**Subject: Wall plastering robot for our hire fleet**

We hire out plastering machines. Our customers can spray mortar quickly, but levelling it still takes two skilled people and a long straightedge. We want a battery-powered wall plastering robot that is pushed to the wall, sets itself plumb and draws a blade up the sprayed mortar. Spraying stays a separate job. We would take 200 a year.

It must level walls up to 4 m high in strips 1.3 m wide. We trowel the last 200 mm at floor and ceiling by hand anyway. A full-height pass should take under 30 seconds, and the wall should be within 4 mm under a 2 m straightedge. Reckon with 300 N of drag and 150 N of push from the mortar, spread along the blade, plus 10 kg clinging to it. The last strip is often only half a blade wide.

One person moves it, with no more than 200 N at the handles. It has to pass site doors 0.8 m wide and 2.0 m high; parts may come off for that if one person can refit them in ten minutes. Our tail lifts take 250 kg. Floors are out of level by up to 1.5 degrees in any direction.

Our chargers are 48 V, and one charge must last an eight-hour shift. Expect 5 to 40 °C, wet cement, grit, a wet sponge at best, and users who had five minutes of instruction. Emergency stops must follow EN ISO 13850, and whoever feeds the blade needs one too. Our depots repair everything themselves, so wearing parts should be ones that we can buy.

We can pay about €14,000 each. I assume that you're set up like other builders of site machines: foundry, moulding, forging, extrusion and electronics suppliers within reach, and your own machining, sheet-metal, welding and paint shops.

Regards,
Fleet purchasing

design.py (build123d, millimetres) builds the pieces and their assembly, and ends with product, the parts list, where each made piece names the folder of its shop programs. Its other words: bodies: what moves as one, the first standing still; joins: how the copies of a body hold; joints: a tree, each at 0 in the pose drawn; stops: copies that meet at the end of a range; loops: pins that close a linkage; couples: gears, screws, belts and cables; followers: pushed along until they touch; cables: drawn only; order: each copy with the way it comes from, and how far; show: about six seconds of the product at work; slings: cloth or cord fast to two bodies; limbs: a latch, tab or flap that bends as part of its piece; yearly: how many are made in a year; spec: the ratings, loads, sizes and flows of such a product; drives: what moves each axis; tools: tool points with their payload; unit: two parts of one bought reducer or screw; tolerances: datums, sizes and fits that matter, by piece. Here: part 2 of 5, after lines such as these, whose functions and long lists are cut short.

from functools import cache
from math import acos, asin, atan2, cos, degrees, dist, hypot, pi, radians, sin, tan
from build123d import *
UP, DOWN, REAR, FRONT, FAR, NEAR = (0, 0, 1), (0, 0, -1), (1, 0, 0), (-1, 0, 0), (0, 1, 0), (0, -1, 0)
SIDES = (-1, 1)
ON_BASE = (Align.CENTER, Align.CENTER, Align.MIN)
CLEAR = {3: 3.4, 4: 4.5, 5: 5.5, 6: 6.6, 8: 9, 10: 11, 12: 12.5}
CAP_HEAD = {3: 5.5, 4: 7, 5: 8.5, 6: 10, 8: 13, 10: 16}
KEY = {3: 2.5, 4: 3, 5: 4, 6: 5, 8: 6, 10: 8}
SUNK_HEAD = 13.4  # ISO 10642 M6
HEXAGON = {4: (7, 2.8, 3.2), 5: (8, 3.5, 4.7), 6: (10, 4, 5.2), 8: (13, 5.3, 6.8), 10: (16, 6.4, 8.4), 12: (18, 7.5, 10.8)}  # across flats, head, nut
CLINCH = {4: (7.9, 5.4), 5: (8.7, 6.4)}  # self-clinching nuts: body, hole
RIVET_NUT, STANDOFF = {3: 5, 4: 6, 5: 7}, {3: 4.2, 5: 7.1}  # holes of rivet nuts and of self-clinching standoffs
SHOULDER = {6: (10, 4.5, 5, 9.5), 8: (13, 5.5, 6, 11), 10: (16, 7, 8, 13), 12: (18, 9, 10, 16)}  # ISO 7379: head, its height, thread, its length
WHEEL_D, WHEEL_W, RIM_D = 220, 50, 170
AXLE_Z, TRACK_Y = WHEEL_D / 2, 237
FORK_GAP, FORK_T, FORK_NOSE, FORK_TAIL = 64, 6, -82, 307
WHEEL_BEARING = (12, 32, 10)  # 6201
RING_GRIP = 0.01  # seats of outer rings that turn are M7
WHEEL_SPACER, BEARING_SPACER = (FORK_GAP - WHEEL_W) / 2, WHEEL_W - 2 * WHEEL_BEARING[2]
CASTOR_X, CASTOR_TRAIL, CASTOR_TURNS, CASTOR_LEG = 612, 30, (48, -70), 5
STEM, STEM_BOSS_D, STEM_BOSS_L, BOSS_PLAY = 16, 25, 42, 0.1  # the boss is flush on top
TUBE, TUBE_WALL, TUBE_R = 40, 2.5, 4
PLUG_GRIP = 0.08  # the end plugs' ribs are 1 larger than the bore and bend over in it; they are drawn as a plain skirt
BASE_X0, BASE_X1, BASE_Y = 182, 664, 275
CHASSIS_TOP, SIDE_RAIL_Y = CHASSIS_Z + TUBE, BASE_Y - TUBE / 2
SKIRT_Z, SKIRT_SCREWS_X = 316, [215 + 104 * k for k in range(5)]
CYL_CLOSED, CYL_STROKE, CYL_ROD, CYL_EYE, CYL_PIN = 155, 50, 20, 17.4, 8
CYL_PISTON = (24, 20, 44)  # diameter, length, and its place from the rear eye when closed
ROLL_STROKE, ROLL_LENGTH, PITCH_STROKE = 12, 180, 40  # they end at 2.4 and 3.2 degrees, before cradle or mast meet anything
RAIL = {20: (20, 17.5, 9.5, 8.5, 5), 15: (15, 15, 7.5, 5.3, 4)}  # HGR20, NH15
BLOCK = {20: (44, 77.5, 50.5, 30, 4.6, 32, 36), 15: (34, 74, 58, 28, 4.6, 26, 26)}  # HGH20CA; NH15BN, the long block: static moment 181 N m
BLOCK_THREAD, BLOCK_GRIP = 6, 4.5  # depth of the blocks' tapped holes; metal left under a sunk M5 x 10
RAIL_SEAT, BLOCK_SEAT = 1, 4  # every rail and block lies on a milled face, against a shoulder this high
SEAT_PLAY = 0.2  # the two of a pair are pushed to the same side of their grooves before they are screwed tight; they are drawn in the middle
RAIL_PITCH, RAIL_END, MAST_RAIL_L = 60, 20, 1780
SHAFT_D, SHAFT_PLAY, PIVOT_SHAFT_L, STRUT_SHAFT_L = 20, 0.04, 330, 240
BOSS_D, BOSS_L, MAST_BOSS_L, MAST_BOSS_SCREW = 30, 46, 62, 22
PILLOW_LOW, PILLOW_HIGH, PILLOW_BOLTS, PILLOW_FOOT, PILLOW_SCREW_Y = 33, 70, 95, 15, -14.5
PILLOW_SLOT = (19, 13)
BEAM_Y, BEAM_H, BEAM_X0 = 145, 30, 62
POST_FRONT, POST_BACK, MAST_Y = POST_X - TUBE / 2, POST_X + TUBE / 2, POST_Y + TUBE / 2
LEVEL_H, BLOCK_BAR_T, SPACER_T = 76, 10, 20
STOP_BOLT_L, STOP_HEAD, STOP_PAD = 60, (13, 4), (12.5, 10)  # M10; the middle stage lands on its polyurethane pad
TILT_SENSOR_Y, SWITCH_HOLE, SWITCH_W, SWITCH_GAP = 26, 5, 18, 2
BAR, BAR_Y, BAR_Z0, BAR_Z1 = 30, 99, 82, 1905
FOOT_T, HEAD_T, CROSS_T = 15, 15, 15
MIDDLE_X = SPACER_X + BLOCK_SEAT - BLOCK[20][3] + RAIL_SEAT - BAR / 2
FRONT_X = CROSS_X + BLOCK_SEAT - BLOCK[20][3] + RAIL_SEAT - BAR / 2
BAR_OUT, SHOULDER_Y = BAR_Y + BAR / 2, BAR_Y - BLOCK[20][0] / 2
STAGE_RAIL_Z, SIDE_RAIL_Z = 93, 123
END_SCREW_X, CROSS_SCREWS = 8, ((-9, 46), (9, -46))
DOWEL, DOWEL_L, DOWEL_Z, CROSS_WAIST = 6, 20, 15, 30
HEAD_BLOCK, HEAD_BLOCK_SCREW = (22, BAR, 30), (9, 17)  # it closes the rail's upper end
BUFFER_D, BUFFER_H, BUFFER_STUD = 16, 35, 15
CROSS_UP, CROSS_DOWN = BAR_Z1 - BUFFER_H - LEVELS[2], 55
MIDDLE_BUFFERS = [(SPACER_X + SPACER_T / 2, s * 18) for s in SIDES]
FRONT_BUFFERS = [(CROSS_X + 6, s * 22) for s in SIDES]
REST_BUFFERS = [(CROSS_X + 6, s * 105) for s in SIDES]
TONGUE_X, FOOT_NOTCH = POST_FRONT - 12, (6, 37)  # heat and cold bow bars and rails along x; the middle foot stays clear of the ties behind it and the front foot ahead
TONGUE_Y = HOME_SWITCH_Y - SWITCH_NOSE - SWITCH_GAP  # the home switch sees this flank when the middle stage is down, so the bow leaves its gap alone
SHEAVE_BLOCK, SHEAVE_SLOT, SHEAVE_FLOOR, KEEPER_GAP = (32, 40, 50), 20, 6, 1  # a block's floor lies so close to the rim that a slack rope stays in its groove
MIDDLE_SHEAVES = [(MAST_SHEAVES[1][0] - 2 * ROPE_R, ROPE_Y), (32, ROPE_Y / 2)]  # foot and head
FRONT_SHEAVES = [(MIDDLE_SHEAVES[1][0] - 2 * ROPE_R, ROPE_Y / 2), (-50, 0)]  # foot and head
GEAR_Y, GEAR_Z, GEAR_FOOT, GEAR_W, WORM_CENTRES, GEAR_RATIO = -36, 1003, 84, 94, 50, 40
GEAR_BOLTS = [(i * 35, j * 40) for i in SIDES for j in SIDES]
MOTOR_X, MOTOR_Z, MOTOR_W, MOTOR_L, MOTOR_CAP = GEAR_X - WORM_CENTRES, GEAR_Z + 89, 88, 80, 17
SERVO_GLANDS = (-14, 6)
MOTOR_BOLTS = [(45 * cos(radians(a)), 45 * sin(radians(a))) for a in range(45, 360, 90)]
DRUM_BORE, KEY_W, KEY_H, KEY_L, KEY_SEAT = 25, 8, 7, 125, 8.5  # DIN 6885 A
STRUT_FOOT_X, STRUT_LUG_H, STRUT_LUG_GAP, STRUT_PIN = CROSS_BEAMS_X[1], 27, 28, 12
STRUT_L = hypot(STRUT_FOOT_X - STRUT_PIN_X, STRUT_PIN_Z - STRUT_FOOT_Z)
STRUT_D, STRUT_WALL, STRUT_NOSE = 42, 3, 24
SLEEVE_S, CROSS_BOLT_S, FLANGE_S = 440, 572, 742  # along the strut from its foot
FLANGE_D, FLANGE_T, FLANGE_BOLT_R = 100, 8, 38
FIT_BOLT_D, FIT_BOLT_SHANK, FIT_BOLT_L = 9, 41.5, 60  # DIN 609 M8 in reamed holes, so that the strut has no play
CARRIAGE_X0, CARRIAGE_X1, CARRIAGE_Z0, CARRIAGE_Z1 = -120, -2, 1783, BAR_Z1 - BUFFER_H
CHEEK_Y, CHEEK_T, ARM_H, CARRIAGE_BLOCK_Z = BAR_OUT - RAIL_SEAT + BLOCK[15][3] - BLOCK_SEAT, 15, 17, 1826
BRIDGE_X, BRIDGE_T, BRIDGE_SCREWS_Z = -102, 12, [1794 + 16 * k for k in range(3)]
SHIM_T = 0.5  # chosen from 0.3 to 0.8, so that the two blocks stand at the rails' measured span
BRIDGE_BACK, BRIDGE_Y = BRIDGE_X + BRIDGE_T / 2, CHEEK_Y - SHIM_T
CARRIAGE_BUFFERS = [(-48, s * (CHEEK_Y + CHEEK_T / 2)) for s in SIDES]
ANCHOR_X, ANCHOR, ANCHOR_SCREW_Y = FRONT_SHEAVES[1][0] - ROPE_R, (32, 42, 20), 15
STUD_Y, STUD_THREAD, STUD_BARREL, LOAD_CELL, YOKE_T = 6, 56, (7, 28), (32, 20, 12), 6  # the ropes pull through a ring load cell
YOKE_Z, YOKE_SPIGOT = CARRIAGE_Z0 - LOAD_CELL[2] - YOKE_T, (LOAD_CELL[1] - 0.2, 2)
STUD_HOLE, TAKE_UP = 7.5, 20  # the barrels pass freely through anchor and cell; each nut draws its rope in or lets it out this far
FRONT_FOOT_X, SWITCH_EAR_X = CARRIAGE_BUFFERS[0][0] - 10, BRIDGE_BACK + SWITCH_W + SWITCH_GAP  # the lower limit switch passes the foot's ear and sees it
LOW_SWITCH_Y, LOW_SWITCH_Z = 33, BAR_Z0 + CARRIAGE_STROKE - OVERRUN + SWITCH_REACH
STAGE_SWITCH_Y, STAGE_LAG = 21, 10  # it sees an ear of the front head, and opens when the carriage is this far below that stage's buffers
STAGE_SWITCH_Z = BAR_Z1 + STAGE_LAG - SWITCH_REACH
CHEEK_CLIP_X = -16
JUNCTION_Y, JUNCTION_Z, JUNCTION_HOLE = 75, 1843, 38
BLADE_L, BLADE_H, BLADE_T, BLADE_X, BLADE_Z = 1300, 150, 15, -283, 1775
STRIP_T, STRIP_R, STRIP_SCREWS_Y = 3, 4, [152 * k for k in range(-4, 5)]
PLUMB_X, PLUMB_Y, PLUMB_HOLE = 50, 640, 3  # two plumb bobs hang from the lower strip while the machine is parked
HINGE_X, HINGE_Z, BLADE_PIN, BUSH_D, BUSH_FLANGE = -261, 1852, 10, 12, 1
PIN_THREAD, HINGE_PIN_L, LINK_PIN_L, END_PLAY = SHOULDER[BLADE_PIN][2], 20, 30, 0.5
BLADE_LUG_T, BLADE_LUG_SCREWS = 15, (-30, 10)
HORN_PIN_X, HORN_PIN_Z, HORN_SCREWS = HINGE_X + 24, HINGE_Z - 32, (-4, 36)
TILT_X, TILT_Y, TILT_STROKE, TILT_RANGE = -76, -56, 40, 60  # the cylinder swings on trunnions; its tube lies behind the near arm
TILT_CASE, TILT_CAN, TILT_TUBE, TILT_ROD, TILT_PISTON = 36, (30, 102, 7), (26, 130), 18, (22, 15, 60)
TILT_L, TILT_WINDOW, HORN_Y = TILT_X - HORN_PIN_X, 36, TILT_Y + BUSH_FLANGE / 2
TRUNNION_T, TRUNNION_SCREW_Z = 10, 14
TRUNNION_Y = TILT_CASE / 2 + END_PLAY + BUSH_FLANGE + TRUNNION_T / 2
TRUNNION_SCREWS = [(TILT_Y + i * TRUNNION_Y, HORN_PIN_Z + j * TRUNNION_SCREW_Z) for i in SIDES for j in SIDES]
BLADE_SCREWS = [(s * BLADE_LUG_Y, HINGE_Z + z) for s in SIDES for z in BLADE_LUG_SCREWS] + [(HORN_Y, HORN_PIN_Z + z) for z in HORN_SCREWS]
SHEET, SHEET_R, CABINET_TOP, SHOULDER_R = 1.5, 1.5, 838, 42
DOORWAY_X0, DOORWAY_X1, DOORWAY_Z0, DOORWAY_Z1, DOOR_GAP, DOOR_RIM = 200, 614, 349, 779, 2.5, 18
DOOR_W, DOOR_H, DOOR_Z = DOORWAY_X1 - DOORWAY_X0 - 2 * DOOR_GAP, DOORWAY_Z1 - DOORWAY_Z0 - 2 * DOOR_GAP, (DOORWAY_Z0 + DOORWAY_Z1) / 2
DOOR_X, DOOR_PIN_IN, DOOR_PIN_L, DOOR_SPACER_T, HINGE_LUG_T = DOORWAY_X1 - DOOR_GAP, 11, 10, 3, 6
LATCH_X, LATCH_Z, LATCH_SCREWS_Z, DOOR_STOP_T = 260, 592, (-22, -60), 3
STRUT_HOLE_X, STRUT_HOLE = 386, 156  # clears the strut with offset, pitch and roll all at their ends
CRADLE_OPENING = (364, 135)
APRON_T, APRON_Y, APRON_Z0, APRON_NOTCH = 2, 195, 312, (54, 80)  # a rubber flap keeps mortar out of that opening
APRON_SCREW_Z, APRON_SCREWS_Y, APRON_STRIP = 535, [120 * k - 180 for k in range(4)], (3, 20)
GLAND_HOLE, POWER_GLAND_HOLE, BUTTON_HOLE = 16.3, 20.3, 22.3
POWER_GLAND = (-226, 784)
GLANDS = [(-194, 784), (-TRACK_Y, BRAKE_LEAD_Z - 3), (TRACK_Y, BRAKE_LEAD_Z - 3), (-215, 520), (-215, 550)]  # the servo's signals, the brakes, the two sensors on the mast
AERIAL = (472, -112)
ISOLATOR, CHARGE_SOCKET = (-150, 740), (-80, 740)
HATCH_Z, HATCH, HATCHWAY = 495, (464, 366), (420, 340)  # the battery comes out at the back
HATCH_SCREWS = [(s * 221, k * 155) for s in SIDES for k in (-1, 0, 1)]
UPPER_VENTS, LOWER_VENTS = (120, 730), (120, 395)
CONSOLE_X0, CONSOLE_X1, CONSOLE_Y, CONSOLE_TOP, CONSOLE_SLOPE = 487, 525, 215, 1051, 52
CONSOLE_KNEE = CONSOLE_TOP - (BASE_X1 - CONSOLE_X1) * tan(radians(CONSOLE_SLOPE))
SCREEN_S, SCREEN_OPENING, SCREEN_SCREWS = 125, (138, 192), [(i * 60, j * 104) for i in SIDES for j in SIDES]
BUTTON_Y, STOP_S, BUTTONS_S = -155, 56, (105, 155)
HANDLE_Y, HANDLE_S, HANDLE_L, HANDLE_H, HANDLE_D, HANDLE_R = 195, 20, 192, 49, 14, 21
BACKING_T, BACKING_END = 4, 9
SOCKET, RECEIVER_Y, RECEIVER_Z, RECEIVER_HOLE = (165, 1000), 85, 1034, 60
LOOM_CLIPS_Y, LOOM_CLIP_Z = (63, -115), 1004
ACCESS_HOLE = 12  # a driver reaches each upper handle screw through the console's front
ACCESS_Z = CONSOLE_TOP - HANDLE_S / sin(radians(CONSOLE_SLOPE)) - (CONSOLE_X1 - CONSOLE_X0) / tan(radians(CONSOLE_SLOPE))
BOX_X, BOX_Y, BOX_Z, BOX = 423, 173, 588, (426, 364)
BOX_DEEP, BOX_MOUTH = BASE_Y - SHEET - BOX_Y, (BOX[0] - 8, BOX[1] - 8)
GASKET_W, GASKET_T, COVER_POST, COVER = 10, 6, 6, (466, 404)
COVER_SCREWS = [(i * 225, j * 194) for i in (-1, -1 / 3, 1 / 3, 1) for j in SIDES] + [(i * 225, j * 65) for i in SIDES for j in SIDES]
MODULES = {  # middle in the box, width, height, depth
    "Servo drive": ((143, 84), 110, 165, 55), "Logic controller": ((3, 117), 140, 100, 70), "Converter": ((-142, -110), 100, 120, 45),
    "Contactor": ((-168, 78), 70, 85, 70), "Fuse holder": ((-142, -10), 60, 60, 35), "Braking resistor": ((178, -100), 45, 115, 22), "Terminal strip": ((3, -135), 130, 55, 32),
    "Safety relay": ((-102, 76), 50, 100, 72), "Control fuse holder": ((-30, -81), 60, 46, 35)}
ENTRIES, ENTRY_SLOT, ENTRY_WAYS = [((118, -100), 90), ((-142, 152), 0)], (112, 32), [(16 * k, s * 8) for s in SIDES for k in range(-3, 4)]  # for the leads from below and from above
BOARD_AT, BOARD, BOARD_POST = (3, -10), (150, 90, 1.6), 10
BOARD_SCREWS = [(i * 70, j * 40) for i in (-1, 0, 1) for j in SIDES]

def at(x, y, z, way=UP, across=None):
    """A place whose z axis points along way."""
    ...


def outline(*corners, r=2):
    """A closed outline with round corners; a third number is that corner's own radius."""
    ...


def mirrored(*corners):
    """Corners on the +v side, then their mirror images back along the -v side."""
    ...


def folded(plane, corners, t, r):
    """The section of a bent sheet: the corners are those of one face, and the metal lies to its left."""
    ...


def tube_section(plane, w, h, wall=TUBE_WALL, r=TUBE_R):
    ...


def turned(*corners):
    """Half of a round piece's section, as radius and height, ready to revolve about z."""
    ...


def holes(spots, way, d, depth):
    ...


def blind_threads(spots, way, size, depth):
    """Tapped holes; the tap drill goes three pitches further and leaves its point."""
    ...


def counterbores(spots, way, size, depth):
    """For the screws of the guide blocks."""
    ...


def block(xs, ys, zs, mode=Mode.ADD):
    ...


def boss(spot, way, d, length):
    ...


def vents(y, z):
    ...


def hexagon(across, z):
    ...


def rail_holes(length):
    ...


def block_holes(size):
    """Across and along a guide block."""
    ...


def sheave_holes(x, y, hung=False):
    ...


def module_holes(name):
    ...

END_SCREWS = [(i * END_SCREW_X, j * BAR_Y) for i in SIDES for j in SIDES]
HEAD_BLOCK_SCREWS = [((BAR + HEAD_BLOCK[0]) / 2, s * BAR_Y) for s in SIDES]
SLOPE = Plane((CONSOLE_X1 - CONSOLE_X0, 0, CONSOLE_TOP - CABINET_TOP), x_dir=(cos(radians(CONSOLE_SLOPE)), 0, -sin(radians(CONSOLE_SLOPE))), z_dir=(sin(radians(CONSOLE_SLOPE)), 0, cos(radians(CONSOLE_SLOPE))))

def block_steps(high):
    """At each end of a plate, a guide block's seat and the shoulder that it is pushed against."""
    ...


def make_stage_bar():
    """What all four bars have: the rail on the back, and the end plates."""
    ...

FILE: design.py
def make_near_front_bar():
    with BuildPart() as bar:
        add(make_stage_bar())
        with BuildSketch():
            with Locations((0, -BAR / 2)):
                Rectangle(RAIL[15][0] + SEAT_PLAY, 2 * RAIL_SEAT)
        extrude(amount=BAR_Z1 - BAR_Z0, mode=Mode.SUBTRACT)
        blind_threads([(0, RAIL_SEAT - BAR / 2, SIDE_RAIL_Z - BAR_Z0 + s) for s in rail_holes(MAST_RAIL_L)], FAR, 4, 12)
    return bar.part


def make_far_front_bar():
    with BuildPart() as bar:
        add(make_near_front_bar())
        mirror(about=Plane.XZ, mode=Mode.REPLACE)
    return bar.part


def make_cross_plate():
    inner, outer = SHOULDER_Y - 6, MAST_Y + 1
    half = [(inner, CROSS_WAIST, 5), (inner, CROSS_UP), (outer, CROSS_UP), (outer, -CROSS_DOWN), (inner, -CROSS_DOWN), (inner, -LEVEL_H / 2, 5)]
    with BuildPart() as plate:
        with BuildSketch(Plane.YZ):
            outline(*half, *[(-y, *rest) for y, *rest in reversed(half)])
        extrude(amount=CROSS_T)
        block_steps(CROSS_UP)
        counterbores([(CROSS_T, s * BAR_Y + y, z) for s in SIDES for y, z in block_holes(20)], FRONT, 5, CROSS_T - BLOCK_SEAT)
        holes([(CROSS_T, s * BAR_Y + y, z) for s in SIDES for y, z in CROSS_SCREWS], FRONT, CLEAR[6], CROSS_T)
        holes([(CROSS_T, s * BAR_Y, DOWEL_Z) for s in SIDES], FRONT, DOWEL, CROSS_T)
    return plate.part


def make_head_block():
    """It hangs behind a bar, under the head plate; its origin is at the top of the bar's back."""
    with BuildPart() as stop:
        Box(*HEAD_BLOCK, align=(Align.MIN, Align.CENTER, Align.MAX))
        blind_threads([(HEAD_BLOCK[0] / 2, 0, 0)], DOWN, 6, 12)
        blind_threads([(HEAD_BLOCK_SCREW[0], -BAR / 2, -HEAD_BLOCK_SCREW[1])], FAR, 5, 7)  # a lead can be tied here
    return stop.part


def end_plate_holes(bar_x, sheave, buffers, t, hung):
    holes([(x, y, t) for x, y in END_SCREWS + (HEAD_BLOCK_SCREWS if hung else [])], DOWN, CLEAR[6], t)
    holes([(x - bar_x, y, t) for x, y in sheave_holes(*sheave, hung) + buffers], DOWN, 5, t)  # M5


def make_middle_head():
    half, inner, arm, nose = BAR / 2, BAR_Y - BAR / 2, POST_BACK + 5 - MIDDLE_X, MIDDLE_SHEAVES[1][0] - SHEAVE_BLOCK[0] / 2 - MIDDLE_X
    with BuildPart() as head:
        with BuildSketch():
            outline(*mirrored((nose, 50, 5), (-half, 70, 5), (-half, BAR_OUT), (arm, BAR_OUT), (arm, inner), (half, inner, 8)))
        extrude(amount=HEAD_T)
        end_plate_holes(MIDDLE_X, MIDDLE_SHEAVES[1], [], HEAD_T, True)
    return head.part


def make_middle_foot():
    half, tongue, (deep, wide) = BAR / 2, TONGUE_X - MIDDLE_X, FOOT_NOTCH
    back = half + 12
    with BuildPart() as foot:
        with BuildSketch():
            outline(*mirrored((back, 78, 8), (half, BAR_OUT), (-half, BAR_OUT), (-half, wide), (deep - half, wide, 3)), (tongue, -78, 5), (tongue, TONGUE_Y), (back, TONGUE_Y, 5))
        extrude(amount=FOOT_T)
        end_plate_holes(MIDDLE_X, MIDDLE_SHEAVES[0], MIDDLE_BUFFERS, FOOT_T, False)
    return foot.part


def make_front_head():
    half, ear, arm = BAR / 2, CARRIAGE_BUFFERS[1][0] - FRONT_X, MIDDLE_X - BAR / 2 - 1 - FRONT_X
    tip, nose = CHEEK_Y + CHEEK_T + 4, FRONT_SHEAVES[1][0] - SHEAVE_BLOCK[0] / 2 - FRONT_X
    flag, (low, high) = SWITCH_EAR_X - FRONT_X, [STAGE_SWITCH_Y + s * (SWITCH_W / 2 + 1) for s in SIDES]  # the stage switch's ear
    with BuildPart() as head:
        with BuildSketch():
            outline(*mirrored((-half - 2, 38, 8), (-half - 2, 70, 8), (ear - 10, BAR_OUT, 8), (ear - 10, tip, 5), (ear + 10, tip, 5), (half, BAR_OUT + 2, 8), (arm, BAR_OUT + 2), (arm, 92), (half + 2, 80, 8)),
                    (nose, -22, 3), (nose, low), (flag, low), (flag, high))
        extrude(amount=HEAD_T)
        end_plate_holes(FRONT_X, FRONT_SHEAVES[1], REST_BUFFERS + CARRIAGE_BUFFERS, HEAD_T, True)
    return head.part


def make_front_foot():
    half, ear, tongue = BAR / 2, CARRIAGE_BUFFERS[1][0] - FRONT_X, MIDDLE_X - BAR / 2 - 1 - FRONT_X
    tip, front, flag = CHEEK_Y + CHEEK_T + 4, FRONT_FOOT_X - FRONT_X, SWITCH_EAR_X - FRONT_X
    low, high = [LOW_SWITCH_Y + s * (SWITCH_W / 2 + 1) for s in SIDES]
    with BuildPart() as foot:
        with BuildSketch():
            outline(*mirrored((front, tip, 5), (ear + 10, tip, 5), (half + 2, BAR_OUT, 8), (half + 2, 60, 8), (tongue - 14, 34, 8), (tongue, 34, 5)),
                    (front, low, 4), (flag, low), (flag, high), (front, high, 4))
        extrude(amount=FOOT_T)
        end_plate_holes(FRONT_X, FRONT_SHEAVES[0], FRONT_BUFFERS + CARRIAGE_BUFFERS, FOOT_T, False)
    return foot.part


# ---------------------------------------------------------------- carriage and blade

def make_cheek(side):
    """Side plate and blade arm in one; its origin is on the blade's hinge. The guide block lies in a groove, and is tightened with the arm hanging on the groove's walls, which take the blade's moment."""
    x0, x1, z0, z1 = CARRIAGE_X0 - HINGE_X, CARRIAGE_X1 - HINGE_X, CARRIAGE_Z0 - HINGE_Z, CARRIAGE_Z1 - HINGE_Z
    with BuildPart() as cheek:
        with BuildSketch(Plane.XZ):
            outline((-14, z0, 5), (x1, z0, 6), (x1, z1), (x0, z1), (x0, z0 + ARM_H, 6), (14, z0 + ARM_H, 6), (14, 16, 6), (-14, 16, 8))
        extrude(amount=CHEEK_T / 2, both=True)
        with BuildSketch(Plane.XY.offset(z0)):
            with Locations((FRONT_X - HINGE_X, -side * CHEEK_T / 2)):
                Rectangle(BLOCK[15][0] + SEAT_PLAY, 2 * BLOCK_SEAT)
        extrude(amount=z1 - z0, mode=Mode.SUBTRACT)
        holes([(0, -CHEEK_T / 2, 0)], FAR, BUSH_D, CHEEK_T)
        holes([(BRIDGE_X - HINGE_X, -CHEEK_T / 2, z - HINGE_Z) for z in BRIDGE_SCREWS_Z], FAR, CLEAR[6], CHEEK_T)
        holes([(FRONT_X - HINGE_X + x, -CHEEK_T / 2, CARRIAGE_BLOCK_Z - HINGE_Z + z) for x, z in block_holes(15)], FAR, CLEAR[4], CHEEK_T)
        if side < 0:
            blind_threads([(CHEEK_CLIP_X - HINGE_X, 0, z0)], UP, 4, 10)  # for the coiled lead's clip
    return cheek.part


def make_carriage_cheek():
    return make_cheek(-1)


def make_far_carriage_cheek():
    return make_cheek(1)


def make_carriage_bridge():
    high, face = CARRIAGE_Z1 - CARRIAGE_Z0, -BRIDGE_T / 2
    with BuildPart() as bridge:
        Box(BRIDGE_T, 2 * BRIDGE_Y, high, align=ON_BASE)
        holes([(face, TILT_Y, HORN_PIN_Z - CARRIAGE_Z0)], REAR, TILT_WINDOW, BRIDGE_T)  # the cylinder's tube comes through
        holes([(face, y, z - CARRIAGE_Z0) for y, z in TRUNNION_SCREWS], REAR, CLEAR[5], BRIDGE_T)
        holes([(face, s * ANCHOR_SCREW_Y, ANCHOR[2] / 2) for s in SIDES], REAR, CLEAR[6], BRIDGE_T)
        holes([(face, JUNCTION_Y + s * hole, JUNCTION_Z - CARRIAGE_Z0) for hole in (JUNCTION_HOLE, TILT_SENSOR_Y) for s in SIDES], REAR, 4, BRIDGE_T)  # M4: junction box behind, inclinometer in front
        holes([(face, y + s * SWITCH_HOLE, z - CARRIAGE_Z0) for y, z in ((LOW_SWITCH_Y, LOW_SWITCH_Z), (STAGE_SWITCH_Y, STAGE_SWITCH_Z)) for s in SIDES], REAR, 3, BRIDGE_T)  # M3
        for s in SIDES:
            blind_threads([(0, s * BRIDGE_Y, z - CARRIAGE_Z0) for z in BRIDGE_SCREWS_Z], (0, -s, 0), 6, 13)
    return bridge.part


def make_bridge_shim():
    with BuildPart() as shim:
        with BuildSketch(Plane.XZ):
            RectangleRounded(BRIDGE_T, CARRIAGE_Z1 - CARRIAGE_Z0, 1, align=(Align.CENTER, Align.MIN))
            with Locations(*[(0, z - CARRIAGE_Z0) for z in BRIDGE_SCREWS_Z]):
                Circle(3.5, mode=Mode.SUBTRACT)
        extrude(amount=SHIM_T / 2, both=True)
    return shim.part


def make_rope_anchor():
    with BuildPart() as anchor:
        Box(*ANCHOR, align=(Align.MIN, Align.CENTER, Align.MIN))
        holes([(ANCHOR_X - BRIDGE_BACK, s * STUD_Y, ANCHOR[2]) for s in SIDES], DOWN, STUD_HOLE, ANCHOR[2])
        blind_threads([(0, s * ANCHOR_SCREW_Y, ANCHOR[2] / 2) for s in SIDES], REAR, 6, 15)
    return anchor.part


def make_rope_yoke():
    """Both studs pull it up against the load cell, which its spigot centres. Their nuts set the ropes to share the load, and again once the ropes have bedded in."""
    rim, spigot, top = LOAD_CELL[0] / 2, YOKE_SPIGOT[0] / 2, YOKE_T + YOKE_SPIGOT[1]
    with BuildPart() as yoke:
        revolve(turned((0, 0), (rim, 0), (rim, YOKE_T), (spigot, YOKE_T), (spigot, top - 0.3), (spigot - 0.3, top), (0, top)), Axis.Z)
        holes([(0, s * STUD_Y, 0) for s in SIDES], UP, CLEAR[5], top)
    return yoke.part


def make_trunnion_lug():
    back, foot = BRIDGE_BACK - TILT_X, TRUNNION_SCREW_Z + 7
    with BuildPart() as lug:
        with BuildSketch(Plane.XZ):
            outline(*mirrored((back, foot, 0), (0, foot, 5), (13, 9, 8)))
        extrude(amount=TRUNNION_T / 2, both=True)
        holes([(0, -TRUNNION_T / 2, 0)], FAR, BUSH_D, TRUNNION_T)
        blind_threads([(back, 0, s * TRUNNION_SCREW_Z) for s in SIDES], REAR, 5, 10)
    return lug.part


def make_blade_plate():
    with BuildPart() as plate:
        Box(BLADE_T, BLADE_L, BLADE_H, align=ON_BASE)
        blind_threads([(0, y, 0) for y in STRIP_SCREWS_Y], UP, 5, 15)
        blind_threads([(0, y, BLADE_H) for y in STRIP_SCREWS_Y], DOWN, 5, 15)
        with Locations(*[at(-BLADE_T / 2, y, z - BLADE_Z, FRONT) for y, z in BLADE_SCREWS]):
            CounterSinkHole(CLEAR[6] / 2, SUNK_HEAD / 2 + 0.1, BLADE_T, 90)
    return plate.part


def make_lower_strip():
    """The working edge. Its slots set how far it stands toward the wall."""
    lip, angle = 26, radians(75)
    with BuildPart() as strip:
        extrude(folded(Plane.XZ, [(55, 0), (-19, 0), (-19 - lip * cos(angle), -lip * sin(angle))], STRIP_T, STRIP_R), BLADE_L / 2, both=True)
        with BuildSketch():
            with Locations(*[(21, y) for y in STRIP_SCREWS_Y]):
                SlotCenterToCenter(42, 6)
        extrude(amount=-STRIP_T, mode=Mode.SUBTRACT)
        holes([(PLUMB_X, s * PLUMB_Y, 0) for s in SIDES], DOWN, PLUMB_HOLE, STRIP_T)
    return strip.part


def make_upper_strip():
    lip, angle = 18, radians(58)
    with BuildPart() as strip:
        extrude(folded(Plane.XZ, [(-17 - lip * cos(angle), lip * sin(angle)), (-17, 0), (23, 0)], STRIP_T, STRIP_R), BLADE_L / 2, both=True)
        holes([(0, y, STRIP_T) for y in STRIP_SCREWS_Y], DOWN, 6, STRIP_T)
    return strip.part


def make_blade_lug():
    back, (low, high) = BLADE_X - HINGE_X, BLADE_LUG_SCREWS
    with BuildPart() as lug:
        with BuildSketch(Plane.XZ):
            outline((back, low - 10, 0), (0, low - 10, 5), (12, -10, 10), (12, high + 6, 8), (back, high + 6, 0))
        extrude(amount=BLADE_LUG_T / 2, both=True)
        holes([(0, -BLADE_LUG_T / 2, 0)], FAR, PIN_THREAD, BLADE_LUG_T)  # M8
        blind_threads([(back, 0, z) for z in BLADE_LUG_SCREWS], REAR, 6, 13)
    return lug.part


def make_blade_horn():
    back, (low, high) = BLADE_X - HORN_PIN_X, HORN_SCREWS
    with BuildPart() as horn:
        with BuildSketch(Plane.XZ):
            outline((back, low - 8, 0), (12, low - 8, 11), (12, 10, 11), (back + 22, high + 8, 5), (back, high + 8, 0))
        extrude(amount=BLADE_LUG_T / 2, both=True)
        holes([(0, -BLADE_LUG_T / 2, 0)], FAR, BUSH_D, BLADE_LUG_T)
        blind_threads([(back, 0, z) for z in HORN_SCREWS], REAR, 6, 13)
    return horn.part


# ---------------------------------------------------------------- strut

def make_upper_strut():
    pin = STRUT_L - FLANGE_S - FLANGE_T
    with BuildPart() as tube:
        with BuildSketch():
            Circle(STRUT_D / 2)
            Circle(STRUT_D / 2 - STRUT_WALL, mode=Mode.SUBTRACT)
        extrude(amount=round(pin) + STRUT_NOSE)
        holes([(0, -STRUT_D / 2, pin)], FAR, BOSS_D, STRUT_D)
    return tube.part


def make_lower_strut():
    with BuildPart() as tube:
        with BuildSketch():
            Circle(STRUT_D / 2)
            Circle(STRUT_D / 2 - STRUT_WALL, mode=Mode.SUBTRACT)
        extrude(amount=FLANGE_S - FLANGE_T - SLEEVE_S)
        holes([(0, -STRUT_D / 2, CROSS_BOLT_S - SLEEVE_S)], FAR, FIT_BOLT_D, STRUT_D)
    return tube.part


def make_strut_flange():
    with BuildPart() as flange:
        with BuildSketch():
            Circle(FLANGE_D / 2)
            Circle(STRUT_D / 2 - STRUT_WALL - 3, mode=Mode.SUBTRACT)
            with PolarLocations(FLANGE_BOLT_R, 4):
                Circle(CLEAR[8] / 2, mode=Mode.SUBTRACT)
        extrude(amount=FLANGE_T)
    return flange.part


# ---------------------------------------------------------------- cabinet

def make_cabinet_shell():
    """Both sides and the top in one sheet; its origin is at the foot of the front wall."""
    high = CABINET_TOP - CHASSIS_TOP
    with BuildPart() as shell:
        extrude(folded(Plane.YZ, [(BASE_Y, 0), (BASE_Y, high), (-BASE_Y, high), (-BASE_Y, 0)], SHEET, SHOULDER_R - SHEET), BASE_X1 - BASE_X0)
        with BuildSketch(Plane.XZ.offset(BASE_Y)):
            with Locations(((DOORWAY_X0 + DOORWAY_X1) / 2 - BASE_X0, DOOR_Z - CHASSIS_TOP)):
                RectangleRounded(DOORWAY_X1 - DOORWAY_X0, DOORWAY_Z1 - DOORWAY_Z0, 2)
        extrude(amount=-SHEET, mode=Mode.SUBTRACT)
        with BuildSketch(Plane.XY.offset(high)):
            with Locations((STRUT_HOLE_X - BASE_X0, 0)):
                Circle(STRUT_HOLE / 2)
            with Locations((AERIAL[0] - BASE_X0, AERIAL[1])):
                Circle(GLAND_HOLE / 2)
            with Locations(((CONSOLE_X0 + BASE_X1) / 2 - BASE_X0, 0)):
                RectangleRounded(BASE_X1 - CONSOLE_X0 - 20, 2 * CONSOLE_Y - 20, 8)  # open into the console
        extrude(amount=-SHEET, mode=Mode.SUBTRACT)
        for s in SIDES:
            holes([(x - BASE_X0, s * BASE_Y, SKIRT_Z - CHASSIS_TOP) for x in SKIRT_SCREWS_X], (0, -s, 0), 6.5, SHEET)
        with BuildSketch(Plane.XZ.offset(-BASE_Y)), Locations((BOX_X - BASE_X0, BOX_Z - CHASSIS_TOP)):  # the electrics box's mouth
            RectangleRounded(*BOX_MOUTH, 5)
            with Locations(*COVER_SCREWS):
                Circle(STANDOFF[5] / 2)
        extrude(amount=SHEET, mode=Mode.SUBTRACT)
    return shell.part


def cabinet_end():
    half, high = BASE_Y - SHEET, CABINET_TOP - CHASSIS_TOP - SHEET
    outline((-half, 0, 0), (half, 0, 0), (half, high), (-half, high), r=SHOULDER_R - SHEET)


def make_cabinet_front():
    with BuildPart() as wall:
        with BuildSketch(Plane.YZ):
            cabinet_end()
            RectangleRounded(CRADLE_OPENING[0], 2 * CRADLE_OPENING[1], 10, mode=Mode.SUBTRACT)
            with Locations(*[(y, z - CHASSIS_TOP) for y, z in GLANDS]):
                Circle(GLAND_HOLE / 2, mode=Mode.SUBTRACT)
            with Locations((POWER_GLAND[0], POWER_GLAND[1] - CHASSIS_TOP)):
                Circle(POWER_GLAND_HOLE / 2, mode=Mode.SUBTRACT)
            with Locations(*[(y, APRON_SCREW_Z - CHASSIS_TOP) for y in APRON_SCREWS_Y]):
                Circle(CLINCH[5][1] / 2, mode=Mode.SUBTRACT)
        extrude(amount=SHEET)
    return wall.part


def make_apron():
    """It hangs over the cradle's opening, and is notched for the two beams; its origin is amid its screws."""
    hem = APRON_Z0 - APRON_SCREW_Z
    with BuildPart() as apron:
        with BuildSketch(Plane.YZ):
            outline((-APRON_Y, hem), (APRON_Y, hem), (APRON_Y, APRON_STRIP[1] / 2), (-APRON_Y, APRON_STRIP[1] / 2), r=4)
            with Locations(*[(s * BEAM_Y, hem) for s in SIDES]):
                RectangleRounded(APRON_NOTCH[0], 2 * APRON_NOTCH[1], 8, mode=Mode.SUBTRACT)
            with Locations(*[(y, 0) for y in APRON_SCREWS_Y]):
                Circle(3.25, mode=Mode.SUBTRACT)
        extrude(amount=APRON_T)
    return apron.part


def make_apron_strip():
    with BuildPart() as strip:
        with BuildSketch(Plane.YZ):
            RectangleRounded(2 * APRON_Y, APRON_STRIP[1], 4)
            with Locations(*[(y, 0) for y in APRON_SCREWS_Y]):
                Circle(3.25, mode=Mode.SUBTRACT)
        extrude(amount=APRON_STRIP[0])
    return strip.part


def make_cabinet_back():
    with BuildPart() as wall:
        with BuildSketch(Plane.YZ):
            cabinet_end()
            with Locations(*[(y, z - CHASSIS_TOP) for y, z in (ISOLATOR, CHARGE_SOCKET)]):
                Circle(BUTTON_HOLE / 2, mode=Mode.SUBTRACT)
            vents(UPPER_VENTS[0], UPPER_VENTS[1] - CHASSIS_TOP)
            with Locations((0, HATCH_Z - CHASSIS_TOP)):
                RectangleRounded(*HATCHWAY, 8, mode=Mode.SUBTRACT)
                with Locations(*HATCH_SCREWS):
                    Circle(CLINCH[5][1] / 2, mode=Mode.SUBTRACT)
        extrude(amount=SHEET)
    return wall.part


def make_battery_hatch():
    with BuildPart() as hatch:
        with BuildSketch(Plane.YZ):
            RectangleRounded(*HATCH, 10)
            vents(LOWER_VENTS[0], LOWER_VENTS[1] - HATCH_Z)
            with Locations(*HATCH_SCREWS):
                Circle(3.25, mode=Mode.SUBTRACT)
        extrude(amount=SHEET)
    return hatch.part


def make_console_hood():
    deep, high, knee = BASE_X1 - CONSOLE_X0, CONSOLE_TOP - CABINET_TOP, CONSOLE_KNEE - CABINET_TOP
    with BuildPart() as hood:
        extrude(folded(Plane.XZ, [(deep, 0), (deep, knee), (CONSOLE_X1 - CONSOLE_X0, high), (0, high)], SHEET, SHEET_R), CONSOLE_Y, both=True)
        with BuildSketch(SLOPE):
            with Locations((SCREEN_S, 0)):
                RectangleRounded(*SCREEN_OPENING, 2)
                with Locations(*SCREEN_SCREWS):
                    Circle(CLEAR[4] / 2)
            with Locations(*[(s, BUTTON_Y) for s in (STOP_S, *BUTTONS_S)]):
                Circle(BUTTON_HOLE / 2)
            with Locations(*[(HANDLE_S + s, side * HANDLE_Y) for s in (0, HANDLE_L) for side in SIDES]):
                Circle(CLEAR[6] / 2)
        extrude(amount=-SHEET, mode=Mode.SUBTRACT)
    return hood.part

def make_console_body():
    """The front and both sides; the hood lies on their edges."""
    deep, high = BASE_X1 - CONSOLE_X0 - SHEET, CONSOLE_TOP - CABINET_TOP - SHEET
    ridge = CONSOLE_X1 - CONSOLE_X0 - SHEET * tan(radians(CONSOLE_SLOPE / 2))
    with BuildPart() as body:
        extrude(folded(Plane.XY, [(deep, CONSOLE_Y), (0, CONSOLE_Y), (0, -CONSOLE_Y), (deep, -CONSOLE_Y)], SHEET, SHEET_R), high)
        with BuildSketch(Plane.XZ):
            outline((0, 0, 0), (deep, 0, 0), (deep, high - (deep - ridge) * tan(radians(CONSOLE_SLOPE))), (ridge, high), (0, high, 0), r=SHEET_R)
        extrude(amount=CONSOLE_Y, both=True, mode=Mode.INTERSECT)
        holes([(0, SOCKET[0], SOCKET[1] - CABINET_TOP)], REAR, BUTTON_HOLE, SHEET)
        holes([(0, RECEIVER_Y + s * RECEIVER_HOLE, RECEIVER_Z - CABINET_TOP) for s in SIDES], REAR, CLEAR[4], SHEET)
        holes([(0, y, LOOM_CLIP_Z - CABINET_TOP) for y in LOOM_CLIPS_Y], REAR, CLEAR[4], SHEET)
        holes([(0, s * HANDLE_Y, ACCESS_Z - CABINET_TOP) for s in SIDES], REAR, ACCESS_HOLE, SHEET)
    return body.part


def make_handle():
    with BuildPart() as handle:
        with BuildLine(Plane.XZ):
            FilletPolyline((0, 0), (0, HANDLE_H), (HANDLE_L, HANDLE_H), (HANDLE_L, 0), radius=HANDLE_R)
        with BuildSketch():
            Circle(HANDLE_D / 2)
        sweep()
        holes([(0, 0, 0), (HANDLE_L, 0, 0)], UP, 6, 14)  # M6
    return handle.part


def make_handle_backing():  # spreads a handle's load into the hood and the side wall
    half = CONSOLE_Y - SHEET - HANDLE_Y
    with BuildPart() as bar:
        with BuildSketch():
            outline(*mirrored((-BACKING_END, half), (HANDLE_L + BACKING_END, half)), r=3)
            with Locations((0, 0), (HANDLE_L, 0)):
                Circle(3.5, mode=Mode.SUBTRACT)
        extrude(amount=BACKING_T)
    return bar.part


def make_door():
    """A shallow pan; its origin is in the middle of its face."""
    w, h, relief = DOOR_W / 2, DOOR_H / 2, SHEET + SHEET_R
    with BuildPart() as door:
        extrude(folded(Plane.XY, [(-w, DOOR_RIM), (-w, 0), (w, 0), (w, DOOR_RIM)], SHEET, SHEET_R), h - relief, both=True)
        extrude(folded(Plane.YZ, [(DOOR_RIM, h), (0, h), (0, -h), (DOOR_RIM, -h)], SHEET, SHEET_R), w - relief, both=True)
        holes([(w - DOOR_PIN_IN, DOOR_PIN_IN, -h)], UP, 6.3, DOOR_H)
        latch = (LATCH_X - DOOR_X + w, LATCH_Z - DOOR_Z)
        holes([(latch[0], 0, latch[1])], FAR, 18.5, SHEET)
        holes([(latch[0], 0, latch[1] + z) for z in LATCH_SCREWS_Z], FAR, CLEAR[4], SHEET)
    return door.part


def make_hinge_lug():
    with BuildPart() as lug:
        with BuildSketch():
            outline((-14, SHEET - DOOR_PIN_IN, 0), (14, SHEET - DOOR_PIN_IN, 0), (9, 8, 6), (-9, 8, 6))
        extrude(amount=HINGE_LUG_T / 2, both=True)
        holes([(0, 0, HINGE_LUG_T / 2)], DOWN, 5, HINGE_LUG_T)  # M5
    return lug.part


def make_door_stop():
    with BuildPart() as stop:
        with BuildSketch(Plane.XZ):
            outline(*mirrored((0, 30, 0), (30, 24, 5)))
        extrude(amount=-DOOR_STOP_T)
    return stop.part


def make_electrics_box():
    """A deep pan whose floor carries the electrics; its origin is in the middle of that floor."""
    # Its corners are welded shut with its rim, but are drawn as they leave the brake
    w, h, rim, relief = BOX[0] / 2, BOX[1] / 2, BOX_DEEP - SHEET, SHEET + SHEET_R
    with BuildPart() as box:
        extrude(folded(Plane.XZ, [(-w, rim), (-w, -SHEET), (w, -SHEET), (w, rim)], SHEET, SHEET_R), h - relief, both=True)
        extrude(folded(Plane.YZ, [(-h, rim), (-h, -SHEET), (h, -SHEET), (h, rim)], SHEET, SHEET_R), w - relief, both=True)
        holes([(MODULES[name][0][0] + x, MODULES[name][0][1] + y, 0) for name in MODULES for x, y in module_holes(name)], DOWN, CLINCH[4][1], SHEET)
        holes([(BOARD_AT[0] + x, BOARD_AT[1] + y, 0) for x, y in BOARD_SCREWS], DOWN, STANDOFF[3], SHEET)
        with BuildSketch():
            for middle, turn in ENTRIES:
                with Locations(middle):
                    RectangleRounded(*ENTRY_SLOT, 4, rotation=turn)
        extrude(amount=-SHEET, mode=Mode.SUBTRACT)
    return box.part


def make_box_cover():
    with BuildPart() as cover:
        with BuildSketch():
            RectangleRounded(*COVER, 10)
            with Locations(*COVER_SCREWS):
                Circle(3.25, mode=Mode.SUBTRACT)
        extrude(amount=SHEET)
    return cover.part


def make_driver_board():
    with BuildPart() as board:
        with BuildSketch():
            Rectangle(*BOARD[:2])
            with Locations(*BOARD_SCREWS):
                Circle(1.6, mode=Mode.SUBTRACT)
        extrude(amount=BOARD[2])
    return board.part


# ---------------------------------------------------------------- bought fasteners

@cache
def make_cap_screw(size, length):
    with BuildPart() as screw:
        revolve(turned((0, -length), (size / 2, -length), (size / 2, 0), (CAP_HEAD[size] / 2, 0), (CAP_HEAD[size] / 2, size), (0, size)), Axis.Z)
        extrude(hexagon(KEY[size], size), -0.55 * size, mode=Mode.SUBTRACT)
    return screw.part


@cache
def make_button_screw(size, length):
    head, high = {3: 5.7, 4: 7.6, 5: 9.5, 6: 10.5}[size] / 2, 0.55 * size
    with BuildPart() as screw:
        revolve(turned((0, -length), (size / 2, -length), (size / 2, 0), (head, 0), (head, 0.3 * high), (0.45 * head, high), (0, high)), Axis.Z)
        extrude(hexagon(KEY[size] * 0.78, high), -0.7 * high, mode=Mode.SUBTRACT)
    return screw.part


def make_sunk_screw(length):
    with BuildPart() as screw:
        revolve(turned((0, -length), (3, -length), (3, 3 - SUNK_HEAD / 2), (SUNK_HEAD / 2, 0), (0, 0)), Axis.Z)
        extrude(hexagon(4, 0), -2.3, mode=Mode.SUBTRACT)
    return screw.part


@cache
def make_hex_bolt(size, length):
    with BuildPart() as bolt:
        extrude(hexagon(HEXAGON[size][0], 0), HEXAGON[size][1])
        boss((0, 0, 0), DOWN, size, length)
    return bolt.part


@cache
def make_set_screw(size, length):
    with BuildPart() as screw:
        revolve(turned((0, -length), (size / 2 - 0.6, -length), (size / 2, 0.6 - length), (size / 2, 0), (0, 0)), Axis.Z)
        extrude(hexagon(size / 2, 0), -0.39 * length, mode=Mode.SUBTRACT)
    return screw.part


@cache
def make_shoulder_screw(d, length):
    head, high, size, thread = SHOULDER[d]
    with BuildPart() as screw:
        revolve(turned((0, -length - thread), (size / 2, -length - thread), (size / 2, -length), (d / 2 - 0.015, -length), (d / 2 - 0.015, 0), (head / 2, 0), (head / 2, high), (0, high)), Axis.Z)
        extrude(hexagon(d / 2, high), -0.6 * high, mode=Mode.SUBTRACT)
    return screw.part


@cache
def make_nut(size, nylon=False):
    across, _, high = HEXAGON[size]
    with BuildPart() as nut:
        extrude(hexagon(across, 0), high)
        if nylon:
            boss((0, 0, high), UP, 0.9 * across, 0.3 * size)
        Hole(size / 2)
    return nut.part


def make_panel_nut(size):
    with BuildPart() as nut:
        extrude(hexagon(size + 5, 0), 4)
        Hole(size / 2)
    return nut.part


def make_standoff(d, size, length):
    with BuildPart() as standoff:
        Cylinder(d / 2, length, align=ON_BASE)
        Hole(size / 2)
    return standoff.part


def make_clinch_nut(size):
    body, shank = CLINCH[size]
    with BuildPart() as nut:
        revolve(turned((size / 2, -0.9), (shank / 2, -0.9), (shank / 2, 0), (body / 2, 0), (body / 2, 2), (size / 2, 2)), Axis.Z)
    return nut.part


def make_rivet_nut(size):
    """Flush with the tube, and pointing into it."""
    return make_standoff(RIVET_NUT[size], size, TUBE_WALL + size + 1)  # the bulge behind the wall isn't drawn


def make_dowel():
    with BuildPart() as dowel:
        Cylinder(DOWEL / 2, DOWEL_L, align=ON_BASE)
        chamfer(dowel.edges().filter_by(GeomType.CIRCLE), 0.6)
    return dowel.part


def make_fitted_bolt():
    with BuildPart() as bolt:
        add(make_hex_bolt(8, FIT_BOLT_L))
        boss((0, 0, 0), DOWN, FIT_BOLT_D, FIT_BOLT_SHANK)
    return bolt.part


def make_key():
    with BuildPart() as key:
        with BuildSketch(Plane.YZ.offset(KEY_SEAT)):
            SlotOverall(KEY_L, KEY_W, rotation=90)
        extrude(amount=KEY_H)
    return key.part


def make_bush(length):
    """As sold it is 0.06 larger than its reamed seat; length includes the flange."""
    bore, out, end = BLADE_PIN / 2 + 0.02, BUSH_D / 2 + 0.03, length - BUSH_FLANGE
    with BuildPart() as bush:
        revolve(turned((bore, -BUSH_FLANGE), (9, -BUSH_FLANGE), (9, 0), (out, 0), (out, end), (bore, end)), Axis.Z)
    return bush.part


def make_buffer():
    with BuildPart() as buffer:
        Cylinder(BUFFER_D / 2, BUFFER_H, align=ON_BASE)
        fillet(buffer.edges().sort_by(Axis.Z)[-1], 2)
        boss((0, 0, 0), DOWN, 5, BUFFER_STUD)
    return buffer.part


def make_stop_bolt():
    """Its origin is on top of its pad."""
    with BuildPart() as bolt:
        extrude(hexagon(STOP_HEAD[0], -STOP_PAD[1]), -STOP_HEAD[1])
        boss((0, 0, -STOP_PAD[1] - STOP_HEAD[1]), DOWN, 10, STOP_BOLT_L)
    return bolt.part


def make_stop_pad():
    with BuildPart() as pad:
        boss((0, 0, 0), DOWN, *STOP_PAD)
        fillet(pad.edges().sort_by(Axis.Z)[-1], 1)
    return pad.part


def make_tube_plug(w, h):
    with BuildPart() as plug:
        with BuildSketch():
            RectangleRounded(w, h, TUBE_R)
        extrude(amount=1.5)
        extrude(tube_section(Plane.XY, w - 2 * TUBE_WALL + PLUG_GRIP, h - 2 * TUBE_WALL + PLUG_GRIP, 1.2, TUBE_R - TUBE_WALL + PLUG_GRIP / 2), -12)
    return plug.part


def make_strut_plug():
    bore = (STRUT_D + PLUG_GRIP) / 2 - STRUT_WALL
    with BuildPart() as plug:
        revolve(turned((0, 0), (bore - 1.5, 0), (bore - 1.5, -7), (bore, -7), (bore, 0), (STRUT_D / 2, 0), (STRUT_D / 2, 2), (0, 2)), Axis.Z)
    return plug.part


# ---------------------------------------------------------------- bought bearings, guides and wheels

def make_inner_ring(bore, outside, width):
    with BuildPart() as ring:
        Cylinder((bore + 0.32 * (outside - bore)) / 2, width, align=ON_BASE)
        Hole(bore / 2)
    return ring.part


def make_outer_ring(bore, outside, width):
    with BuildPart() as ring:
        Cylinder(outside / 2, width, align=ON_BASE)
        Hole((bore + 0.32 * (outside - bore)) / 2 + 0.3)
    return ring.part


def make_pillow_block(high):
    with BuildPart() as housing:
        with BuildSketch(Plane.XY.offset(-high)):
            RectangleRounded(127, 38, 8)
            with Locations(*[(s * PILLOW_BOLTS / 2, 0) for s in SIDES]):
                SlotOverall(*PILLOW_SLOT, mode=Mode.SUBTRACT)
        extrude(amount=PILLOW_FOOT)
        with BuildSketch(Plane.XZ):
            Circle(31)
            with Locations((0, -high / 2)):
                Rectangle(56, high)
        extrude(amount=11, both=True)
        if high == PILLOW_HIGH:
            for s in SIDES:
                with BuildSketch(Plane.XZ.offset(s * 11)):
                    with Locations((0, -36)):
                        RectangleRounded(44, 34, 3)
                    Circle(31, mode=Mode.SUBTRACT)
                extrude(amount=-s * 5, mode=Mode.SUBTRACT)
        holes([(0, -11, 0)], FAR, 29.4, 22)
        holes([(0, -6.1, 0)], FAR, 38.2, 12.2)
        for s in SIDES:
            holes([(0, s * 11, 0)], (0, -s, 0), 47, 3)
    return housing.part


def make_pillow_ring():
    # Of its two set screws, one is drawn
    with BuildPart() as ring:
        boss((0, -18, 0), FAR, 29, 31)
        boss((0, -6, 0), FAR, 38, 12)
        holes([(0, -18, 0)], FAR, SHAFT_D, 31)
        holes([(0, PILLOW_SCREW_Y, 0)], UP, 6, 15)
    return ring.part


def rail_section(size, play=0):
    w, h = RAIL[size][0] / 2 + play, RAIL[size][1] + play
    return mirrored((0, w), (0.3 * h, w), (0.45 * h, w - 2), (0.6 * h, w - 2), (0.75 * h, w), (h - 1, w), (h, w - 1))


def make_rail(size, length):
    """It lies on x = 0 and runs along z."""
    _, high, sunk, deep, screw = RAIL[size]
    with BuildPart() as rail:
        with BuildSketch():
            outline(*rail_section(size), r=0)
        extrude(amount=length)
        holes([(high, 0, s) for s in rail_holes(length)], FRONT, screw + (1 if size == 20 else 0.5), high)
        holes([(high, 0, s) for s in rail_holes(length)], FRONT, sunk, deep)
    return rail.part


@cache
def make_guide_block(size):
    wide, long, body, high, lift, _, _ = BLOCK[size]
    with BuildPart() as guide:
        block((lift, high), (-wide / 2, wide / 2), (-body / 2, body / 2))
        block((lift + 0.5, high - 1), (1 - wide / 2, wide / 2 - 1), (-long / 2, long / 2))  # end caps with wipers
        with BuildSketch():
            outline(*rail_section(size, 0.05), r=0)
        extrude(amount=long, both=True, mode=Mode.SUBTRACT)
        holes([(high, y, z) for y, z in block_holes(size)], FRONT, RAIL[size][4], BLOCK_THREAD)
    return guide.part


def make_tyre():
    with BuildPart() as tyre:
        revolve(turned(*mirrored((RIM_D / 2, WHEEL_W / 2 - 2), (WHEEL_D / 2, WHEEL_W / 2 - 2, 18))), Axis.Z)
    return tyre.part


def make_wheel_centre():
    half, seat = WHEEL_W / 2, (WHEEL_BEARING[1] - RING_GRIP) / 2
    ribs = [(r + dr, half - 3 - dz, 5) for r in (32, 46, 60) for dr, dz in ((0, 4), (7, 0))]
    groove = [(79, half - 2), (79, half - 10), (83, half - 10), (83, half - 2)]  # between the hub cap and the rim
    with BuildPart() as centre:
        revolve(turned(*mirrored((seat - 3, BEARING_SPACER / 2), (seat, BEARING_SPACER / 2), (seat, half), (24, half, 3), *ribs, (72, half - 7, 3), (76, half - 2, 2), *groove, (RIM_D / 2, half - 2))), Axis.Z)
    return centre.part


def make_castor_stem():
    """Its origin is on the face that bears on the chassis."""
    with BuildPart() as stem:
        revolve(turned((0, -30), (14, -30), (14, -26), (9, -26), (9, -10), (23, -10), (23, -7), (0, -7)), Axis.Z)
        extrude(hexagon(36, -7), 7)
        boss((0, 0, 0), UP, STEM, 35)
    return stem.part


def make_castor_fork():
    axle, out = AXLE_Z - CHASSIS_TOP + STEM_BOSS_L, FORK_GAP / 2 + CASTOR_LEG
    with BuildPart() as fork:
        with BuildSketch(Plane.XZ):
            outline((-38, -18, 6), (CASTOR_TRAIL - 24, axle - 20, 18), (CASTOR_TRAIL + 20, axle - 20, 18), (44, -18, 6))
        extrude(amount=out, both=True)
        block((-60, 80), (-FORK_GAP / 2, FORK_GAP / 2), (-25.9, -200), Mode.SUBTRACT)
        revolve(turned((0, -18), (35, -18), (26, -10.1), (0, -10.1)), Axis.Z)
        holes([(0, 0, 0)], DOWN, 18.2, 30)
        holes([(CASTOR_TRAIL, -out, axle)], FAR, CLEAR[12], 2 * out)
    return fork.part


# ---------------------------------------------------------------- bought drives

def make_short_cylinder(closed=CYL_CLOSED, stroke=CYL_STROKE):
    """Its origin is in the rear eye; the rod leaves along z."""
    piston, long, start = CYL_PISTON
    with BuildPart() as case:
        with BuildSketch(Plane.XZ):
            Circle(10)
            with Locations((0, 7)):
                Rectangle(20, 14)
        extrude(amount=CYL_EYE / 2, both=True)
        with BuildSketch(Plane.XY.offset(14)):
            with Locations((14, 0)):
                RectangleRounded(60, 40, 8)
        extrude(amount=28)
        with BuildSketch(Plane.XY.offset(42)):
            RectangleRounded(28, 28, 5)
        extrude(amount=98)
        boss((29.5, 0, 42), UP, 29, 70)
        holes([(0, -10, 0)], FAR, CYL_PIN + 0.05, 20)
        holes([(0, 0, start + closed - CYL_CLOSED)], UP, piston + 0.2, stroke + long)
        holes([(0, 0, start + closed - CYL_CLOSED)], UP, CYL_ROD + 0.1, 96)
    return case.part


def make_short_rod():
    """Its origin is in the rod's eye."""
    piston, long, start = CYL_PISTON
    with BuildPart() as rod:
        boss((0, 0, start - CYL_CLOSED), UP, piston, long)
        boss((0, 0, start - CYL_CLOSED), UP, CYL_ROD, CYL_CLOSED - start + 10)
        for s in SIDES:
            block((-12, 12), (s * CYL_EYE / 2, s * 12), (-13, 11), Mode.SUBTRACT)
        holes([(0, -10, 0)], FAR, CYL_PIN + 0.05, 20)
    return rod.part


def make_pitch_cylinder():
    with BuildPart() as case:
        with BuildSketch(Plane.XZ):
            Circle(14)
            with Locations((0, 10)):
                Rectangle(28, 20)
        extrude(amount=STRUT_LUG_GAP / 2 - 0.3, both=True)
        with BuildSketch(Plane.XY.offset(20)):
            with Locations((-31, 0)):
                RectangleRounded(116, 66, 20)
        extrude(amount=55)
        boss((0, 0, 75), UP, 50, 275)
        boss((-58, 0, 75), UP, 60, 125)
        holes([(0, -15, 0)], FAR, STRUT_PIN + 0.05, 30)
        holes([(0, 0, 200 - PITCH_STROKE / 2)], UP, 40.2, 40 + PITCH_STROKE)
        holes([(0, 0, 200)], UP, 35.6, 150)
    return case.part


def make_pitch_rod():
    """Drawn from the cylinder's origin, at half of its stroke."""
    with BuildPart() as rod:
        boss((0, 0, 200), UP, 40, 40)
        boss((0, 0, 200), UP, 35.5, CROSS_BOLT_S - 182)
        holes([(0, -20, CROSS_BOLT_S)], FAR, FIT_BOLT_D, 40)
    return rod.part


def make_gearbox():
    half, top = GEAR_W / 2 - 1, MOTOR_Z - GEAR_Z
    with BuildPart() as case:
        with BuildSketch(Plane.XZ):
            outline(*mirrored((-GEAR_FOOT, 60), (60, 60)), r=4)
        extrude(amount=half - 3, both=True)
        for s in SIDES:
            with BuildSketch(Plane.XZ.offset(s * (half - 3))):
                outline(*mirrored((8 - GEAR_FOOT, 53), (53, 53)), r=3)
            extrude(amount=-s * 19, mode=Mode.SUBTRACT)
        boss((0, -half, 0), FAR, 112, 2 * half)
        boss((-WORM_CENTRES, 0, -55), UP, 54, 110)  # the worm's barrel
        for s in SIDES:
            block((-WORM_CENTRES, -20), (3 - half, half - 3), (s * 47, s * 50))  # ribs
        boss((30, 0, 60), UP, 14, 5)  # oil plug
        boss((-WORM_CENTRES, 0, 60), UP, 60, top - 72)
        with BuildSketch(Plane.XY.offset(top)):
            with Locations((-WORM_CENTRES, 0)):
                RectangleRounded(MOTOR_W, MOTOR_W, 8)
        extrude(amount=-12)
        holes([(0, -13, 0)], FAR, 78, 26)
        holes([(0, -half, 0)], FAR, 40.2, 2 * half)
        holes([(-WORM_CENTRES, 0, -50)], UP, 24.4, 100)
        holes([(-WORM_CENTRES, 0, 48)], UP, 30.2, top)
        holes([(-WORM_CENTRES, 0, -45.1)], UP, 30.2, 8.2)
        holes([(-WORM_CENTRES, 0, top)], DOWN, 70.05, 3.5)
        holes([(x - WORM_CENTRES, y, top) for x, y in MOTOR_BOLTS], DOWN, 5, 12)
        holes([(-GEAR_FOOT, y, z) for y, z in GEAR_BOLTS], REAR, CLEAR[8], 8)
        holes([(60, y, z) for y, z in GEAR_BOLTS], FRONT, CLEAR[8], 9)  # its other foot
        for s in SIDES:
            holes([(0, s * half, 0)], (0, -s, 0), 64, 7)
            holes([(45 * cos(radians(a)), s * half, 45 * sin(radians(a))) for a in range(0, 360, 45)], (0, -s, 0), 6.8, 8)
    return case.part


def make_gearbox_seal():
    """A radial shaft seal 40 x 64 x 7; its lip presses on the worm wheel's hub."""
    with BuildPart() as seal:
        revolve(turned((19.7, 0), (32, 0), (32, 7), (19.7, 7), (19.7, 5.5), (22, 5), (22, 2), (19.7, 1.5)), Axis.Z)
    return seal.part


def make_worm_wheel():
    with BuildPart() as wheel:
        Cylinder(20, GEAR_W)
        Cylinder(37.5, 25.6)
        Hole(DRUM_BORE / 2)
        block((0, KEY_SEAT + KEY_H + 0.3), (-KEY_W / 2, KEY_W / 2), (-GEAR_W, GEAR_W), Mode.SUBTRACT)
    return wheel.part


def make_worm():
    """Its origin is on the motor's flange."""
    with BuildPart() as worm:
        boss((0, 0, -4), DOWN, 30, 37)
        boss((0, 0, -4), DOWN, 24, MOTOR_Z - GEAR_Z + 45)
        boss((0, 0, GEAR_Z - MOTOR_Z - 45), UP, 30, 8)  # thrust bearing
        holes([(0, 0, 0)], DOWN, 19, 37)
        block((0, 12.3), (-3, 3), (-37, 0), Mode.SUBTRACT)
    return worm.part


def motor_section(z):
    with BuildSketch(Plane.XY.offset(z)) as section:
        Rectangle(MOTOR_W, MOTOR_W)
        with GridLocations(MOTOR_W, MOTOR_W, 2, 2):
            RectangleRounded(37, 37, 6, mode=Mode.SUBTRACT)
    return section.sketch


def make_servo_motor():
    with BuildPart() as motor:
        with BuildSketch():
            RectangleRounded(MOTOR_W, MOTOR_W, 8)
        extrude(amount=10)
        extrude(motor_section(10), MOTOR_L - 10)
        boss((0, 0, 0), DOWN, 70, 3)
        holes([(x, y, 0) for x, y in MOTOR_BOLTS], UP, CLEAR[5], 10)
        holes([(0, 0, -3)], UP, 19.2, 12)
        holes([(0, 0, 8)], UP, 46, 66)
    return motor.part


def make_servo_cap():
    with BuildPart() as cap:
        extrude(motor_section(MOTOR_L), MOTOR_CAP)
        for y in SERVO_GLANDS:
            boss((MOTOR_W / 2, y, MOTOR_L + MOTOR_CAP / 2), REAR, 15, 6)
    return cap.part


def make_servo_rotor():
    with BuildPart() as rotor:
        boss((0, 0, -35), UP, 19, 45)
        boss((0, 0, 8.2), UP, 45, 65.6)
        block((0, 12), (-3, 3), (-32, -7))
    return rotor.part


def make_tilt_cylinder():
    """A motor stands on the gear case, and the tube leaves it toward the blade; its origin is between the trunnions."""
    half, (piston, long, start) = TILT_CASE / 2, TILT_PISTON
    with BuildPart() as case:
        with BuildSketch(Plane.XZ):
            outline((-half, -half), (half, -half, 12), (half, 24), (-half, 24), r=4)
        extrude(amount=half, both=True)
        boss((0, 0, 0), UP, *TILT_CAN[:2])
        boss((0, 0, 0), FRONT, *TILT_TUBE)
        for s in SIDES:
            boss((0, 0, 0), (0, s, 0), BLADE_PIN - 0.03, TRUNNION_Y + TRUNNION_T / 2)
        holes([(-start, 0, 0)], FRONT, piston + 0.2, long + TILT_STROKE)
        holes([(-start, 0, 0)], FRONT, TILT_ROD + 0.1, TILT_TUBE[1] - start)
    return case.part


def make_tilt_cap():
    with BuildPart() as cap:
        boss((0, 0, TILT_CAN[1]), UP, TILT_CAN[0], TILT_CAN[2])
        fillet(cap.edges().sort_by(Axis.Z)[-1], 5)
    return cap.part


def make_tilt_rod():
    """With its fork; drawn in, from the cylinder's origin."""
    (piston, long, start), slot = TILT_PISTON, (BLADE_LUG_T + BUSH_FLANGE + END_PLAY) / 2
    with BuildPart() as rod:
        with BuildSketch(Plane.YZ.offset(-TILT_L - 10)):
            RectangleRounded(LINK_PIN_L, 20, 2)
        extrude(amount=38)
        block((-TILT_L - 10, 20 - TILT_L), (-slot, slot), (-10, 10), Mode.SUBTRACT)
        boss((-start, 0, 0), FRONT, piston, long)
        boss((-start, 0, 0), FRONT, TILT_ROD, TILT_L - start - 22)
        holes([(-TILT_L, -LINK_PIN_L / 2, 0)], FAR, BLADE_PIN + 0.05, LINK_PIN_L)
    return rod.part


def make_rope_stud():
    """Its origin is under its swaged barrel. A key in its tip keeps the rope from twisting while the nut is set."""
    barrel, long = STUD_BARREL
    with BuildPart() as stud:
        revolve(turned((0, -STUD_THREAD), (2.5, -STUD_THREAD), (2.5, 0), (barrel / 2, 0), (barrel / 2, long - 3), (2.2, long), (0, long)), Axis.Z)
        extrude(hexagon(2.5, -STUD_THREAD), 3, mode=Mode.SUBTRACT)
    return stud.part
